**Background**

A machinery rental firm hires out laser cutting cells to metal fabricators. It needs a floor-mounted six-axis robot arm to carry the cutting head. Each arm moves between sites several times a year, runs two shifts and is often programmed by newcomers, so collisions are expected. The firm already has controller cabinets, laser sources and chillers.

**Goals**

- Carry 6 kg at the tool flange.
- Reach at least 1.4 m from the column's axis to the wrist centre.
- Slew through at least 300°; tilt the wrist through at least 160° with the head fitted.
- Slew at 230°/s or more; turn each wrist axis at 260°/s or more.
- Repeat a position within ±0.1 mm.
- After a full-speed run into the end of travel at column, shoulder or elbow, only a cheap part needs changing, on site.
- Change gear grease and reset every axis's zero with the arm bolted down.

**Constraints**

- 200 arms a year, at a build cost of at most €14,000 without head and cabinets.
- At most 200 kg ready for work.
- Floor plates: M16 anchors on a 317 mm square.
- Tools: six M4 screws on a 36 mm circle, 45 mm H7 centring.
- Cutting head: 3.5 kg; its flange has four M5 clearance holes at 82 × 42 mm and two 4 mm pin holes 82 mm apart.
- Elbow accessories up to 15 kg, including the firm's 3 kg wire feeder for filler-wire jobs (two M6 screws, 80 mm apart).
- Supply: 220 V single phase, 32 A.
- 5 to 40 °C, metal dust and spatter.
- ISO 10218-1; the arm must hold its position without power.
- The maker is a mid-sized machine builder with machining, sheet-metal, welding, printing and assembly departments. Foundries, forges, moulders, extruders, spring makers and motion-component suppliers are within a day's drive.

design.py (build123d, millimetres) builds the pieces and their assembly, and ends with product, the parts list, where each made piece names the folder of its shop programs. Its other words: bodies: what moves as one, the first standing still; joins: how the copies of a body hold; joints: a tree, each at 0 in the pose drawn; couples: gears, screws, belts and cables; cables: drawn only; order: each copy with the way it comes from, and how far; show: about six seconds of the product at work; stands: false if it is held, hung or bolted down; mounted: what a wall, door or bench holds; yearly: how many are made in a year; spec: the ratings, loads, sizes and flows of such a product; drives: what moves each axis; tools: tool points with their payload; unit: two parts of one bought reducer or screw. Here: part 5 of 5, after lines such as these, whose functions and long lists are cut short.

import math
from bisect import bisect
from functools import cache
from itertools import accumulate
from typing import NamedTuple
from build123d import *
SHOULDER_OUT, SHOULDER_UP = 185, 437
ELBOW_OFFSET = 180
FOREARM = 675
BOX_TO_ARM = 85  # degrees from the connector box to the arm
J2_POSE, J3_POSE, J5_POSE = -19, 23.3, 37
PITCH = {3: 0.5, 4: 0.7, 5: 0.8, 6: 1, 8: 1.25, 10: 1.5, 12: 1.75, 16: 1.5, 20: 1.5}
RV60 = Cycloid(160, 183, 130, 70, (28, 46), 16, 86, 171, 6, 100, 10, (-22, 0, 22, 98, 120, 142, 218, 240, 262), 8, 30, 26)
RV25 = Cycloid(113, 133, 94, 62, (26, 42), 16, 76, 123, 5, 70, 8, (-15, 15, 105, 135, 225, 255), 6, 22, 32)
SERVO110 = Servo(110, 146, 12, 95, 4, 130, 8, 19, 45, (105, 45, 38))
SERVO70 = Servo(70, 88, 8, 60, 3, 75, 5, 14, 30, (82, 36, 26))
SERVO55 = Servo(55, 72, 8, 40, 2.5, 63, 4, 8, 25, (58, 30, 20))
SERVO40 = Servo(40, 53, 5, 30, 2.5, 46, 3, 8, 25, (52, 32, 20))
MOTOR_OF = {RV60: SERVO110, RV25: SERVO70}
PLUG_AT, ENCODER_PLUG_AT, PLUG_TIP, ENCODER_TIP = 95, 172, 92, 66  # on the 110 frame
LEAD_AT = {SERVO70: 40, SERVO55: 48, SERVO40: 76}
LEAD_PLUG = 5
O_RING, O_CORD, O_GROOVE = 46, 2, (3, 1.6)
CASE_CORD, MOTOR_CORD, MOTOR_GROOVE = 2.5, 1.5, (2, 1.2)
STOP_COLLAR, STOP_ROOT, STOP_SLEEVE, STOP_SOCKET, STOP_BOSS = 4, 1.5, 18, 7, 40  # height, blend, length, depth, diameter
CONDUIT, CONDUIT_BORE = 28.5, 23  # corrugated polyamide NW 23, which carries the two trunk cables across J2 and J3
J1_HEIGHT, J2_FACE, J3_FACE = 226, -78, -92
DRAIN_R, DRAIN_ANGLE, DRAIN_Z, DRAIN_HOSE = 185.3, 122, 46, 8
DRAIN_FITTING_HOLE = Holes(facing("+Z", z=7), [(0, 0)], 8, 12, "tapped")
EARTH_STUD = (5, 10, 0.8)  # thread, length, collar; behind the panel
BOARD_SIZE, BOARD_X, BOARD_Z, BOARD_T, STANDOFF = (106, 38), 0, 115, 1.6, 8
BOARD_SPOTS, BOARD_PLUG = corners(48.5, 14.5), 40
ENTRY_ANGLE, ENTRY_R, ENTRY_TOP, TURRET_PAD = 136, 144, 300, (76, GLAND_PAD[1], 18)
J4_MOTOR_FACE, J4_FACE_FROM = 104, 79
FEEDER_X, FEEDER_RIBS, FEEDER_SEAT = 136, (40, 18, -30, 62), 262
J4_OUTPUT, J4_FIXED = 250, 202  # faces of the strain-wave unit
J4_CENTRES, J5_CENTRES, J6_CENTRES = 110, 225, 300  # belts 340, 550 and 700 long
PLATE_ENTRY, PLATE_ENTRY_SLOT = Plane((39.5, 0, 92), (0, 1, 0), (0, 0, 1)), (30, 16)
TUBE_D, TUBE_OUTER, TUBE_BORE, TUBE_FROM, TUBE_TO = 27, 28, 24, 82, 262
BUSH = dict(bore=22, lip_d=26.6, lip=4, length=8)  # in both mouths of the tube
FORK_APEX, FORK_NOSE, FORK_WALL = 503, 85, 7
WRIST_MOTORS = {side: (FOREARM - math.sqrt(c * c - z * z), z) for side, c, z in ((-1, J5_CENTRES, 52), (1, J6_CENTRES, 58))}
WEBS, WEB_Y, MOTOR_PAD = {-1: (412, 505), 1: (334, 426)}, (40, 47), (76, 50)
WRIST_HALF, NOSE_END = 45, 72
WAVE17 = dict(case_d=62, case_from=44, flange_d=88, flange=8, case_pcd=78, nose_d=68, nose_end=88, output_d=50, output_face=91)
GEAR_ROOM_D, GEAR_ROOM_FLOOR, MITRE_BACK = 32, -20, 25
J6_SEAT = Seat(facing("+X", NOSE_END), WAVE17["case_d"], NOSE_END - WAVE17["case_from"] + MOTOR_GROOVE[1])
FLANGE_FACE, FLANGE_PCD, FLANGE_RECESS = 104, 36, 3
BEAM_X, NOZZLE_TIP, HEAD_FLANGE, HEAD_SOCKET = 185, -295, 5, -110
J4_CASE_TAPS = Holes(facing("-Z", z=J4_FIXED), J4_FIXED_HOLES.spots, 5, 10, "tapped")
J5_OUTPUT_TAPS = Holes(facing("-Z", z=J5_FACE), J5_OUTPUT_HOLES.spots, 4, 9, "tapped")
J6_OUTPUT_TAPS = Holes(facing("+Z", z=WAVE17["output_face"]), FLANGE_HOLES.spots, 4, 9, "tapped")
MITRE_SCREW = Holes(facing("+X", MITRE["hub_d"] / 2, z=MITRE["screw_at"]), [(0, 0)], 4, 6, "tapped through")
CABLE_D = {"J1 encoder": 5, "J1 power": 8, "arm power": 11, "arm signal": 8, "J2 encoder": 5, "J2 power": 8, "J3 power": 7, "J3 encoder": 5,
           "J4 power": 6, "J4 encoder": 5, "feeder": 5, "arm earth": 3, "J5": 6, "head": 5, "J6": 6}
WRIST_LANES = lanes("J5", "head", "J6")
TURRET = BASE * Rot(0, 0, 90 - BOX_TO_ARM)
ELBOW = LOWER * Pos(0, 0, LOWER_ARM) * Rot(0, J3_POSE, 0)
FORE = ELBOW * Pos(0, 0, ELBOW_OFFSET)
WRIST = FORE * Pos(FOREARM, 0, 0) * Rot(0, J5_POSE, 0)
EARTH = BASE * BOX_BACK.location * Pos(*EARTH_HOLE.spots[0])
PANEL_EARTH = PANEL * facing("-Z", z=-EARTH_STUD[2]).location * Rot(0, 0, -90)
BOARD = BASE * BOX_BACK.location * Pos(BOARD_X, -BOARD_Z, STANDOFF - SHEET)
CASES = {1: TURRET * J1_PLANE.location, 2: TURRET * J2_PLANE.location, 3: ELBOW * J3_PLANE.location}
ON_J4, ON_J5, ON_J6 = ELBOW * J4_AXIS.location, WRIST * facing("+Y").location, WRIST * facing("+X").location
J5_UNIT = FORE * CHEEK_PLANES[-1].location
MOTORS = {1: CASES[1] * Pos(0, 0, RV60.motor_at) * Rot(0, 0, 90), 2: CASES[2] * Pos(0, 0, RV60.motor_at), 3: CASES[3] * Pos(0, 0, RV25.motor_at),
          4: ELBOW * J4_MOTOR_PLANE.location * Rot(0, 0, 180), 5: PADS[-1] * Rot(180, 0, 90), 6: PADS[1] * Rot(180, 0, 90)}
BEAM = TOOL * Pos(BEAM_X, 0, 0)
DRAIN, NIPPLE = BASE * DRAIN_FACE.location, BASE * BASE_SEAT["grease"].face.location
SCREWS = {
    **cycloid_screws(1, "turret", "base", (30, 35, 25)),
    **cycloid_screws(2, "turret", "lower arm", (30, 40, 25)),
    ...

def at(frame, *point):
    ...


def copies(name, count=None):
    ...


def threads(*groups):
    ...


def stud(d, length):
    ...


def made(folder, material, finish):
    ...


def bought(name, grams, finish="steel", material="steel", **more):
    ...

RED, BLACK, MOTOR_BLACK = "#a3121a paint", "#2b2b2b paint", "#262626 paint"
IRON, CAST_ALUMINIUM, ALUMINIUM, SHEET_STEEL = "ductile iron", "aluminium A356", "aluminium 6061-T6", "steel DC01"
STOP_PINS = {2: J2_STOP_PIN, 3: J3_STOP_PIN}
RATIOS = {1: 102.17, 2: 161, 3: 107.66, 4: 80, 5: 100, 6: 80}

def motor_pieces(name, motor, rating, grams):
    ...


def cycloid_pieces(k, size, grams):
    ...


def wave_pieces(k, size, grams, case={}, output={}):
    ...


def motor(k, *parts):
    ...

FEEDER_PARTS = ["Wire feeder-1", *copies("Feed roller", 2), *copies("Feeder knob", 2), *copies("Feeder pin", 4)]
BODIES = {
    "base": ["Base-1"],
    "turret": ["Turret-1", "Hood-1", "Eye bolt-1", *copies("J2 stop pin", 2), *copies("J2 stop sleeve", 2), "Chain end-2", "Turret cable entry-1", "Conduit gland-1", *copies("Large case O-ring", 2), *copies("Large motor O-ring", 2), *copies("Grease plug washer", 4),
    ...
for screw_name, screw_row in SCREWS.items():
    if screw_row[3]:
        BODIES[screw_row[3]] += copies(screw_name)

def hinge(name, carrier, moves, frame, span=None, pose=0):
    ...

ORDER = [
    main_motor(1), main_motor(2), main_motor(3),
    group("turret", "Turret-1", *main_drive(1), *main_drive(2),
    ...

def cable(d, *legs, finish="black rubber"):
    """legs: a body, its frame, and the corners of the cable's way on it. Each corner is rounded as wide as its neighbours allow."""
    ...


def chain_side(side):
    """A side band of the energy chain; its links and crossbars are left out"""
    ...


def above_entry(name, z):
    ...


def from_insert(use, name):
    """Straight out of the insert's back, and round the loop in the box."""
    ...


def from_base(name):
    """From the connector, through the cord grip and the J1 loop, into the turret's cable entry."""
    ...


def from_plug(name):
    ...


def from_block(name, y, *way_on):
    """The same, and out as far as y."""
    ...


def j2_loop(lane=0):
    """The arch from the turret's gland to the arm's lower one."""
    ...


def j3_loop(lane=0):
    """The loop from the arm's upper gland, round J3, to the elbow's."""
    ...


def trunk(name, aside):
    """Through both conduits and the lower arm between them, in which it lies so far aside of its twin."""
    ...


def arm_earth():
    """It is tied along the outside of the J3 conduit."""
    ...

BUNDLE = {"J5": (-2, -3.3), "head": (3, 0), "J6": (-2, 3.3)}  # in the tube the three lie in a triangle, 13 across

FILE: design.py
def to_wrist(name, way_on, *legs):
    """From the plug block, round the shaft guard, back through the bearing plate, and forward through the hollow of J4."""
    y, z, (u, v) = PLATE_ENTRY.origin.X, ELBOW_OFFSET + WRIST_LANES[name][0], BUNDLE[name]
    mouth = TUBE_FROM - BUSH["lip"] - 2
    return cable(CABLE_D[name], ("elbow", ELBOW, *from_plug(name), (105 + 4 * CABLE_D[name], y, z), (105, y, z), (mouth, y, z), (mouth - 20, y, z), *((x, u, ELBOW_OFFSET + v) for x in (mouth - 20, mouth))),
                 ("forearm", FORE, (TUBE_TO + 6, u, v), (285, u, v), *way_on), *legs)


J5_LEAD, J6_LEAD = ((x - SERVO40.frame / 2 - LEAD_PLUG / 2, s * (MOTOR_PAD[1] - LEAD_AT[SERVO40]), z - 5) for s, (x, z) in WRIST_MOTORS.items())
J3_LEAD_Y, J4_LEAD = J3_FACE + RV25.motor_at + LEAD_AT[SERVO70], (J4_MOTOR_FACE + LEAD_AT[SERVO55], ELBOW_OFFSET - SERVO55.frame / 2 - LEAD_PLUG)
J1_PLUG_Z, J2_PLUG_Y = ([face + RV60.motor_at + z for z in (PLUG_AT - 6, ENCODER_PLUG_AT)] for face in (J1_HEIGHT, J2_FACE))

# Electrics. The controller stands in a cabinet of its own, on 220 V single phase behind a 32 A breaker and a residual-current device; its two coded leads plug into the connector panel.
#   310 V link, 20 A   six servo drives; three phases and earth to each motor: J1 and J2 8.2 A (24.6 peak) on 1.5 mm2 and three poles a phase, J3 4.8 A (14.4) on 1 mm2 and two,
#                      J4 1.5 A (4.5) on 0.5 mm2, J5 and J6 1 A (3) on 0.25 mm2, each in one cable with its brake and encoder.
#                      At top speed no motor's back EMF is over 160 V, and a link that sags 10% still gives 197 V; rated torque holds to 3000 rpm of the motor
#   24 V, 8 A          cabinet supply: a fused brake output on each drive switches the plus (0.8, 0.8, 0.45, 0.3, 0.25, 0.25 A), on a pair in that motor's power cable;
#                      the six returns are spliced behind the power inlet onto one pole (2.85 A). The feeder, 2.1 A, runs from its own speed output
#   5 V, 1.5 A         from each drive to its encoder, with one RS-485 pair, in the encoder cable. Inside each motor the thermal protector is wired to the encoder's input;
#                      the encoder reports it with every position, and the drive trips
#   3.6 V, 0.2 mA      the battery board keeps the six encoders' turn counts while the cabinet is off; its lead meets the encoder cables' battery pairs at the signal inlet
#   24 V, 1 A          the head's focus drive and height sensor, from the cutting controller, in the head cable
#   Earth              from the power inlet's own earth contact to a screw on the base and a stud on the panel; the motors' earth cores earth turret, elbow and forearm;
#                      the lower arm has no motor, and gets a lead of its own from the plug block
#   Stop               two channels, from the buttons on cabinet and pendant to a safety relay: it drops the link contactors and the drives' torque, and all brakes close
#   Power inlet        42 poles and earth: J1 1-9, J2 10-18, J3 19-24, J4 25-27, J5 28-30, J6 31-33, the six brakes 34-39, their return 40, the feeder 41-42
#   Signal inlet       42 poles and earth: the six encoders 1-24, the head 25-32, the battery 33-34, spare 35-42; the screens go to its earth contact
# "arm power" and "arm signal" carry J3 to J6, the feeder and the head as far as the plug block. All are torsion cables with a spatter-proof polyurethane sheath.
# Fibre, water and gas hang from the cell, and are not part of the robot.
CABLES = [
    *[cable(CABLE_D[name], *from_base(name), ("turret", TURRET, above_entry(name, ENTRY_TOP + 4), above_entry(name, rise), *way_on)) for name, rise, *way_on in (
        ("J1 power", 345, (-80, 72, J1_PLUG_Z[0]), (-80, 14, J1_PLUG_Z[0])),
        ("J1 encoder", 345, (-96, 56, 380), (-58, 84, 430), (-58, 66, J1_PLUG_Z[1]), (-58, 10, J1_PLUG_Z[1])),
        ("J2 power", 345, (-30, 165, 338), (110, J2_PLUG_Y[0] + 12, 354), (SHOULDER_OUT - 14, J2_PLUG_Y[0], 354)),
        ("J2 encoder", 365, (-112, 150, 365), (120, J2_PLUG_Y[1], 376), (SHOULDER_OUT - 10, J2_PLUG_Y[1], 376)))],
    trunk("arm power", 0), trunk("arm signal", 11), arm_earth(),
    *[cable(CONDUIT, *loop(), finish="black plastic") for loop in (j2_loop, j3_loop)], chain_side(-1), chain_side(1),
    cable(DRAIN_HOSE, ("base", DRAIN, (0, 0, -19), (0, 0, -120), (0, 0, -DRAIN_R)), ("base", NIPPLE, (0, 0, 15)), finish="white plastic"),
    *[cable(CABLE_D[name], ("elbow", ELBOW, *from_block(name, y, (70, y, -41), (x, y, -41), (x, J3_LEAD_Y, -41)))) for name, x, y in (("J3 power", 10, 76), ("J3 encoder", -10, 90))],
    *[cable(CABLE_D[name], ("elbow", ELBOW, *from_block(name, y, (J4_LEAD[0] + 10, y, 118), (J4_LEAD[0], y, J4_LEAD[1])))) for name, y in (("J4 power", J4_CENTRES - 6), ("J4 encoder", J4_CENTRES + 6))],
    cable(CABLE_D["feeder"], ("elbow", ELBOW, *from_block("feeder", 75, (170, 75, 240), (FEEDER_X + 15, 75, FEEDER_SEAT + 24)))),
    to_wrist("J5", [(308, 10, 4), (335, J5_LEAD[1], 25), (405, J5_LEAD[1], 25), (*J5_LEAD[:2], 25), J5_LEAD]),
    to_wrist("J6", [(320, J6_LEAD[1], 28), (*J6_LEAD[:2], 28), J6_LEAD]),
    # The head's loop hangs free from the grommet on, and wraps round the wrist at the ends of J5 and J6
    to_wrist("head", [(330, 0, 24), (FORK_APEX - 12, 0, 24), (FORK_APEX + 4, 0, 24), (FORK_APEX + 40, 0, 24), (FORK_APEX + 70, 20, -120), (FOREARM - 20, 160, -170)],
             ("flange", BEAM, (-10, 160, HEAD_SOCKET), (-10, 40, HEAD_SOCKET))),
    cable(4, *from_insert("signal", "battery"), ("base", BOARD, (BOARD_PLUG, 0, 25), (BOARD_PLUG, 0, 9))),
    *[cable(3, *from_insert("power", name), ("base", place, (28, 0, 3.6), (16, 0, 3.6)), finish="green plastic") for name, place in (("base earth", EARTH), ("panel earth", PANEL_EARTH))],
]

# These screws, and the rims of the cycloidal reducers, are painted with the arm.
PAINTED_OVER = [*(f"J{k} {kind}" for k in (2, 3) for kind in ("case screw", "output screw", "drain plug")), "Right cover screw", "Left cover screw", "Belt cover screw"]
CONNECTOR = "coded pair of heavy-duty connectors size 10B, 42 poles 10 A, 230/400 V: pin insert for power, socket insert for signals, guide pins and bushes, bulkhead housings with two latches"
FEEDER_UNIT = "two-roller wire feeder 24 V 50 W"
HEAD_UNIT = "fibre laser cutting head 3 kW, QBH, with focus drive and capacitive height sensor"

product = {
    "name": "Six-axis laser cutting robot",
    "yearly": 200,
    "pieces": {
        "Base": made("base", IRON, BLACK),
        "Box floor": made("box_floor", SHEET_STEEL, BLACK),
        "Box roof": made("box_roof", SHEET_STEEL, BLACK),
        "Box side": made("box_side", SHEET_STEEL, BLACK),
        "Connector panel": made("connector_panel", SHEET_STEEL, BLACK),
        "Battery board": made("battery_board", "FR4", "green"),
        "J1 stop pin": made("j1_stop_pin", "mild steel S235", BLACK),
        **{f"J{k} stop pin": {**made(f"j{k}_stop_pin", "mild steel S235", RED), "threads": stud(pin.thread, pin.stud)} for k, pin in STOP_PINS.items()},
        "Turret": made("turret", IRON, RED),
        "Hood": made("hood", "PA12", RED),
        "Lower arm": made("lower_arm", CAST_ALUMINIUM, RED),
        "Hose holder": made("hose_holder", "PA12", "#232b3a plastic"),
        "Holder bar": made("holder_bar", "PA12", RED),
        **{f"J{k} pressure ring": made(f"j{k}_pressure_ring", "steel C45", RED if k < 5 else "steel") for k in (2, 3, 5)},
        "Elbow housing": made("elbow_housing", CAST_ALUMINIUM, RED),
        "Junction cover": made("junction_cover", "PA12", "#2b2b2b plastic"),
        "Belt cover": made("belt_cover", CAST_ALUMINIUM, RED),
        "J4 drive shaft": made("drive_shaft", "aluminium 7075-T6", "aluminium"),
        "Bearing plate": made("bearing_plate", ALUMINIUM, "aluminium"),
        "Cable tube": made("cable_tube", ALUMINIUM, "aluminium"),
        "Shaft guard": made("shaft_guard", ALUMINIUM, "aluminium"),
        "Pulley": made("pulley", ALUMINIUM, "aluminium"),
        "Pulley ring": made("pulley_ring", ALUMINIUM, "aluminium"),
        "Forearm": made("forearm", CAST_ALUMINIUM, RED),
        "Left forearm cover": made("left_cover", CAST_ALUMINIUM, RED),
        "Right forearm cover": made("right_cover", CAST_ALUMINIUM, RED),
        "Wrist cap": made("wrist_cap", ALUMINIUM, BLACK),
        "Motor plate": made("motor_plate", "mild steel S235", "zinc steel"),
        "Wrist body": made("wrist_body", CAST_ALUMINIUM, "#1c1c1c paint"),
        "Trunnion": made("trunnion", "steel C45", "blackened steel"),
        "Cross shaft": made("cross_shaft", "hardened shaft steel", "steel"),
        "Tool flange": made("tool_flange", "steel C45", "blackened steel"),
        "Adapter disc": made("adapter_disc", ALUMINIUM, "aluminium"),
        "Head bracket": made("head_bracket", ALUMINIUM, "aluminium"),
        "Head plate": made("head_plate", ALUMINIUM, "aluminium"),
        **cycloid_pieces(1, "RV-60N", (3000, 4700, 480, 220)),
        **cycloid_pieces(2, "RV-60N", (3000, 4700, 480, 220)),
        **cycloid_pieces(3, "RV-25N", (1250, 1900, 270, 90)),
        **wave_pieces(4, "size 25, hollow shaft", (560, 560, 80, 240), case={"threads": threads(J4_CASE_TAPS)}),
        **wave_pieces(5, "size 20, flat, 28 N m rated, 57 peak, with input shaft", (420, 220, 20, 110), output={"threads": threads(J5_OUTPUT_TAPS)}),
        **wave_pieces(6, "size 17, with input shaft", (480, 260, 25, 110), output={"threads": threads(J6_OUTPUT_TAPS)}),
        **motor_pieces("Main motor", SERVO110, "220 V 1.5 kW 4.8 N m 8.2 A, to 5000 rpm", (4300, 1700, 1500, 400)),
        **motor_pieces("J3 motor", SERVO70, "220 V 750 W 2.4 N m 4.8 A, to 6000 rpm", (1600, 620, 600, 130)),
        **motor_pieces("J4 motor", SERVO55, "220 V 200 W 0.64 N m", (680, 250, 330, 70)),
        **motor_pieces("Wrist motor", SERVO40, "220 V 100 W 0.32 N m", (330, 120, 180, 40)),
        **{f"J{k} belt": bought(f"timing belt HTD {length}-5M-9", length // 25, "black rubber", "rubber CR") for k, length in ((4, 340), (5, 550), (6, 700))},
        "Mitre gear": bought("hardened mitre gear, module 1.25, 20 teeth, bore 8", 24, threads=threads(MITRE_SCREW._replace(depth=5))),
        # The fast bearings have clearance C3, because their tight seats and the warm aluminium drive shaft take up the normal clearance.
        "J4 bearing inner": bought("ball bearing 6809-2RS C3", 14), "J4 bearing outer": bought("ball bearing 6809-2RS C3", 26),
        "J5 bearing inner": bought("ball bearing 6810-2RS", 18), "J5 bearing outer": bought("ball bearing 6810-2RS", 34),
        "Cross bearing inner": bought("ball bearing 698-2RS C3", 2.5), "Cross bearing outer": bought("ball bearing 698-2RS C3", 4.7),
        "Cross shaft seal": bought("radial shaft seal 8 x 16 x 5", 1.5, "black rubber", "rubber NBR"), "Mitre shim": bought("shim ring 8 x 11, from a set of 0.8 to 1.2", 0.35),
        "Wrist grease plug": bought("taper plug M6 with hexagon socket", 1, "blackened steel", threads=stud(6, 6)),
        "Wrist O-ring": {"bought": f"ORING {GEAR_ROOM_D}x{MOTOR_CORD}"}, "J6 case O-ring": {"bought": f"ORING {J6_SEAT.d - 2 * MOTOR_CORD:g}x{MOTOR_CORD}"},
        "O-ring": {"bought": f"ORING {O_RING}x{O_CORD}"},
        **{f"{size} case O-ring": {"bought": f"ORING {unit.case_d - 2 * CASE_CORD:g}x{CASE_CORD}"} for size, unit in (("Large", RV60), ("Small", RV25))},
        **{f"{size} motor O-ring": {"bought": f"ORING {MOTOR_OF[unit].pilot}x{MOTOR_CORD}"} for size, unit in (("Large", RV60), ("Small", RV25))},
        "Grease plug washer": bought("sealing ring DIN 7603 A 6 x 10 x 1", 0.4, "copper", "copper"), "Drain plug washer": bought("sealing ring DIN 7603 A 8 x 12 x 1", 0.5, "copper", "copper"),
        "Junction gasket": bought("self-adhesive EPDM foam strip 4 x 3", 1, "black rubber", "foam"),
        "Panel nut": {"bought": "ISO4032 M4"}, "Earth washer": bought("serrated lock washer M5", 0.3), "Earth terminal": bought("ring terminal M5, 2.5 mm2", 1.5, "copper", "copper"),
        "Earth stud": bought("weld stud ISO 13918 PT M5 x 10", 1.7, threads=[{"male": True, "d": 5, "pitch": PITCH[5], "from": [0, 0, EARTH_STUD[2]], "to": [0, 0, EARTH_STUD[1]]}]),
        "Earth nut": {"bought": "ISO4032 M5"},
        "Large dowel": bought("diamond locating pin 8 x 16, hardened, shank m6, head f7", 5.2), "Small dowel": bought("diamond locating pin 6 x 16, hardened, shank m6, head f7", 2.9),
        "Head dowel": {"bought": "ISO2338 4x10"}, "Head diamond dowel": bought("small-head diamond locating pin, 10 long, hardened, shank 5 m6, head 4 f7", 1.1),
        "Washer": {"bought": "ISO7089 M4"}, "Holder washer": {"bought": "ISO7089 M6"}, "Connector nut": {"bought": "ISO4032 M4"}, "Standoff": {"bought": f"STANDOFF M3x{STANDOFF}"},
        **{f"J{k} stop sleeve": bought(f"polyurethane sleeve {pin.sleeve} x {pin.shank} x {STOP_SLEEVE}, 90 Shore A", 5, "#a3121a rubber", "rubber PU") for k, pin in STOP_PINS.items()},
        "J1 stop pad": bought("self-adhesive polyurethane pad 18 x 10 x 3, 90 Shore A", 1, "black rubber", "rubber PU"),
        "Drain nipple": bought("push-in fitting M8 for 8 mm hose", 16, "brass", "brass", threads=stud(8, 10)),
        "Drain fitting": bought("push-in bulkhead fitting M16x1.5 for 8 mm hose, female M8", 42, "brass", "brass", threads=stud(16, 10) + threads(DRAIN_FITTING_HOLE)),
        "Chain end": bought("end bracket with strain relief, of a rotary energy chain 60 x 16, reverse bend 88", 75, "zinc steel"),
        "Tube bush": bought("cable protection bush 24 x 22 with rounded lip", 1.5, "white plastic", "PA6"),
        "Eye bolt": bought("eye bolt M6", 40, "blackened steel", threads=stud(6, 9)),
        "Blanking plug": bought("blanking plug M16x1.5", 6, RED, "aluminium", threads=stud(16, 5)),
        **{f"{place} cable entry": bought(f"split cable entry seal and cord grip, {count} cables", grams, "black rubber", "rubber NBR")
           for place, count, grams in (("Box", 6, 25), ("Turret", 6, 44), ("Arm", 2, 24), ("Elbow", 8, 32), ("Plate", 3, 5))},
        "Conduit gland": bought("split flange gland with clamp collar, for corrugated conduit NW 23", 30, "black plastic", "PA6"),
        "Grommet": bought("split cable grommet 16 x 5", 2.5, "black rubber", "rubber NBR"),
        "Connector housing": bought(CONNECTOR, 90, "#8d9094 paint", "aluminium"),
        "Connector insert": bought(CONNECTOR, 70, "black plastic", "PC"), "Power pin insert": bought(CONNECTOR, 70, "black plastic", "PC"),
        "Connector latch": bought(CONNECTOR, 20, "stainless steel", "stainless steel"),
        "Plug block": bought("modular plug block, 400 V 16 A, with eleven keyed and latching plugs 12 wide", 120, "grey plastic", "PA6"),
        "Wire feeder": bought(FEEDER_UNIT, 2850, MOTOR_BLACK, "aluminium"),
        "Feed roller": bought(FEEDER_UNIT, 60), "Feeder pin": bought(FEEDER_UNIT, 2),
        "Feeder knob": bought(FEEDER_UNIT, 15, "#b3201f plastic", "PA6"),
        "Cutting head": bought(HEAD_UNIT, 3490, "#b4b6ba paint", "aluminium"),
        "Nozzle": bought(HEAD_UNIT, 2, "copper", "copper"), "Head cover screw": bought(HEAD_UNIT, 0.4, "blackened steel"),
        **{name: {"bought": f"{row[0]} M{row[1]}x{row[2]}", **({"finish": RED} if name in PAINTED_OVER else {})} for name, row in SCREWS.items()},
    },
    "bodies": BODIES,
    "joins": [
        *[[side, strip, "weld"] for side in copies("Box side", 2) for strip in ("Box floor-1", "Box roof-1")],  # TIG, ground flush
        *[[standoff, "Box floor-1", "press"] for standoff in copies("Standoff", 4)],  # self-clinching
        ["Large dowel-1", "Base-1", "press"], ["Large dowel-2", "Lower arm-1", "press"], ["Small dowel-1", "Lower arm-1", "press"],
        ["Box cable entry-1", "Box floor-1", "press"], ["Turret cable entry-1", "Turret-1", "press"], *[[entry, "Lower arm-1", "press"] for entry in copies("Arm cable entry", 2)],
        ["Elbow cable entry-1", "Elbow housing-1", "press"], ["Plate cable entry-1", "Bearing plate-1", "press"], ["Grommet-1", "Forearm-1", "press"],
        ["Cable tube-1", "Forearm-1", "press"], ["Wrist cap-1", "Left forearm cover-1", "press"], ["Wrist cap-2", "Right forearm cover-1", "press"],
        *[[f"Pulley ring-{k}", f"Pulley-{k}", "press"] for k in range(1, 6)],
        *[[f"Panel nut-{k}", "Box roof-1" if k < 3 else "Box floor-1", "weld"] for k in range(1, 5)], ["Earth stud-1", "Connector panel-1", "weld"],
        ["Junction gasket-1", "Elbow housing-1", "glue"], ["Shaft guard-1", "Elbow housing-1", "glue"], *[[pad, "J1 stop pin-1", "glue"] for pad in copies("J1 stop pad", 2)],
        *[[f"J{k} stop sleeve-{n}", f"J{k} stop pin-{n}", "press"] for k, n in ((2, 1), (2, 2), (3, 1))],
        *[[part, "Cable tube-1", "press"] for part in copies("Tube bush", 2)], ["Cross shaft seal-1", "Trunnion-1", "press"], *[[f"Holder bar-{k}", f"Hose holder-{k}", "snap"] for k in (1, 2)],
        *[[f"Head dowel-{k}", seat, "press"] for k, seat in enumerate(["Tool flange-1"] + ["Adapter disc-1"] * 2 + ["Head plate-1"] * 3, 1)],
        ["Head diamond dowel-1", "Adapter disc-1", "press"], ["Head diamond dowel-2", "Head plate-1", "press"],
        *[[part, "Wire feeder-1", "press"] for part in FEEDER_PARTS[1:]],
        ["J4 bearing inner-1", "J4 drive shaft-1", "press"], ["J5 bearing inner-1", "Trunnion-1", "press"],
        ["J5 bearing outer-1", "Forearm-1", "glue"],  # medium retaining compound; it cures after the trunnion is screwed down, so the ring finds its own place
        *[[f"Cross bearing {part}-{k}", seat, "press"] for k in (1, 2) for part, seat in (("inner", "Cross shaft-1"), ("outer", "Trunnion-1"))],  # the inner rings are a push fit, held by gear and pulley
    ],
    "joints": [  # the controller's limits; hard stops lie just past both ends of J1, J2 and J3
        hinge("J1", "base", "turret", CASES[1], (-170, 170), 180 - BOX_TO_ARM),
        hinge("J2", "turret", "lower arm", CASES[2], (-42, 155), J2_POSE),
        hinge("J3", "lower arm", "elbow", CASES[3], (-80, 80), J3_POSE),
        hinge("J4", "elbow", "forearm", ON_J4 * Pos(0, 0, J4_OUTPUT), (-150, 150)),
        hinge("J5", "forearm", "wrist", ON_J5, (-105, 130), J5_POSE),  # with the bare flange; with this head on, the controller stops it at 75 up and 105 down, short of the forearm
        hinge("J6", "wrist", "flange", ON_J6 * Pos(0, 0, WAVE17["output_face"]), (-220, 220)),
        *[hinge(f"J{k} rotor", body, f"J{k} rotor", MOTORS[k]) for k, body in enumerate(("turret", "turret", "elbow", "elbow", "forearm", "forearm"), 1)],
        hinge("J4 input", "elbow", "J4 input", ON_J4 * Pos(0, 0, J4_FIXED)),
        hinge("J5 input", "forearm", "J5 input", J5_UNIT),
        hinge("J6 cross shaft", "wrist", "J6 cross shaft", ON_J5 * Pos(0, 0, WRIST_HALF)),
        hinge("J6 input", "wrist", "J6 input", ON_J6 * Pos(0, 0, WAVE17["case_from"])),
    ],
    "couples": [
        *[{"follows": f"J{k} rotor", "drive": f"J{k}", "ratio": sign * RATIOS[k], "between": [f"J{k} input gear-1", f"J{k} reducer carrier-1"], "unit": True} for k, sign in ((1, -1), (2, 1), (3, -1))],
        *[{"follows": f"J{k} input", "drive": f"J{k}", "ratio": sign * RATIOS[k], "between": [f"J{k} wave generator-1", f"J{k} flexspline-1"], "unit": True} for k, sign in ((4, -1), (5, 1), (6, -1))],
        {"follows": "J4 rotor", "drive": "J4 input", "between": ["Pulley-1", "J4 drive shaft-1"], "belt": "J4 belt-1"},
        {"follows": "J5 rotor", "drive": "J5 input", "between": ["Pulley-2", "Pulley-4"], "belt": "J5 belt-1"},
        {"follows": "J6 cross shaft", "drive": "J6 input", "ratio": -1, "between": ["Mitre gear-1", "Mitre gear-2"]},
        {"follows": "J6 rotor", "drive": "J6 cross shaft", "between": ["Pulley-3", "Pulley-5"], "belt": "J6 belt-1"},  # this motor also makes up for each turn of J5
    ],
    "drives": [{"joint": f"J{k}", "by": motor(k, "stator", "rotor"), "rated": rated, "peak": peak, "speed": speed, "brake": True, **({"with": "J5"} if k == 6 else {})}
               for k, (rated, peak, speed) in enumerate(((390, 1160, 230), (600, 1500, 140), (205, 610, 250), (48, 137, 294), (22, 54, 294), (17, 43, 427)), 1)],  # J1 to J3 are capped for their stop pins
    "tools": [{"on": "Tool flange-1", "at": at(WRIST, FLANGE_FACE, 0, 0), "payload_kg": 6}],
    "cables": CABLES,
    "order": ORDER,
    "show": [
        {"move": {"J1": -30, "J2": 30, "J3": -12, "J5": -18}, "seconds": 1.3},
        {"move": {"J1": -55, "J2": 42, "J3": -22, "J4": 30, "J5": -10, "J6": -50}, "seconds": 1.2},
        {"move": {"J1": -30, "J2": 58, "J3": -48, "J4": 0, "J5": -10, "J6": 0}, "seconds": 1.2},
        {"move": {"J1": -5, "J2": 42, "J3": -22, "J4": -30, "J5": -10, "J6": 50}, "seconds": 1.2},
        {"move": {"J1": -170, "J2": 10, "J3": -15, "J4": 0, "J5": 5, "J6": 0}, "seconds": 1.5},
        {"move": {"J1": 0, "J2": 0, "J3": 0, "J5": 0}, "seconds": 1.5},
    ],
    "stands": False,
    "mounted": ["Base-1"],
    "spec": {"grams": 179000, "mates": [["Tool flange-1", f"PCD {FLANGE_PCD}"]], "loads": [{"on": "Elbow housing-1", "newtons": 150, "way": [0, 0, -1]}]},
}
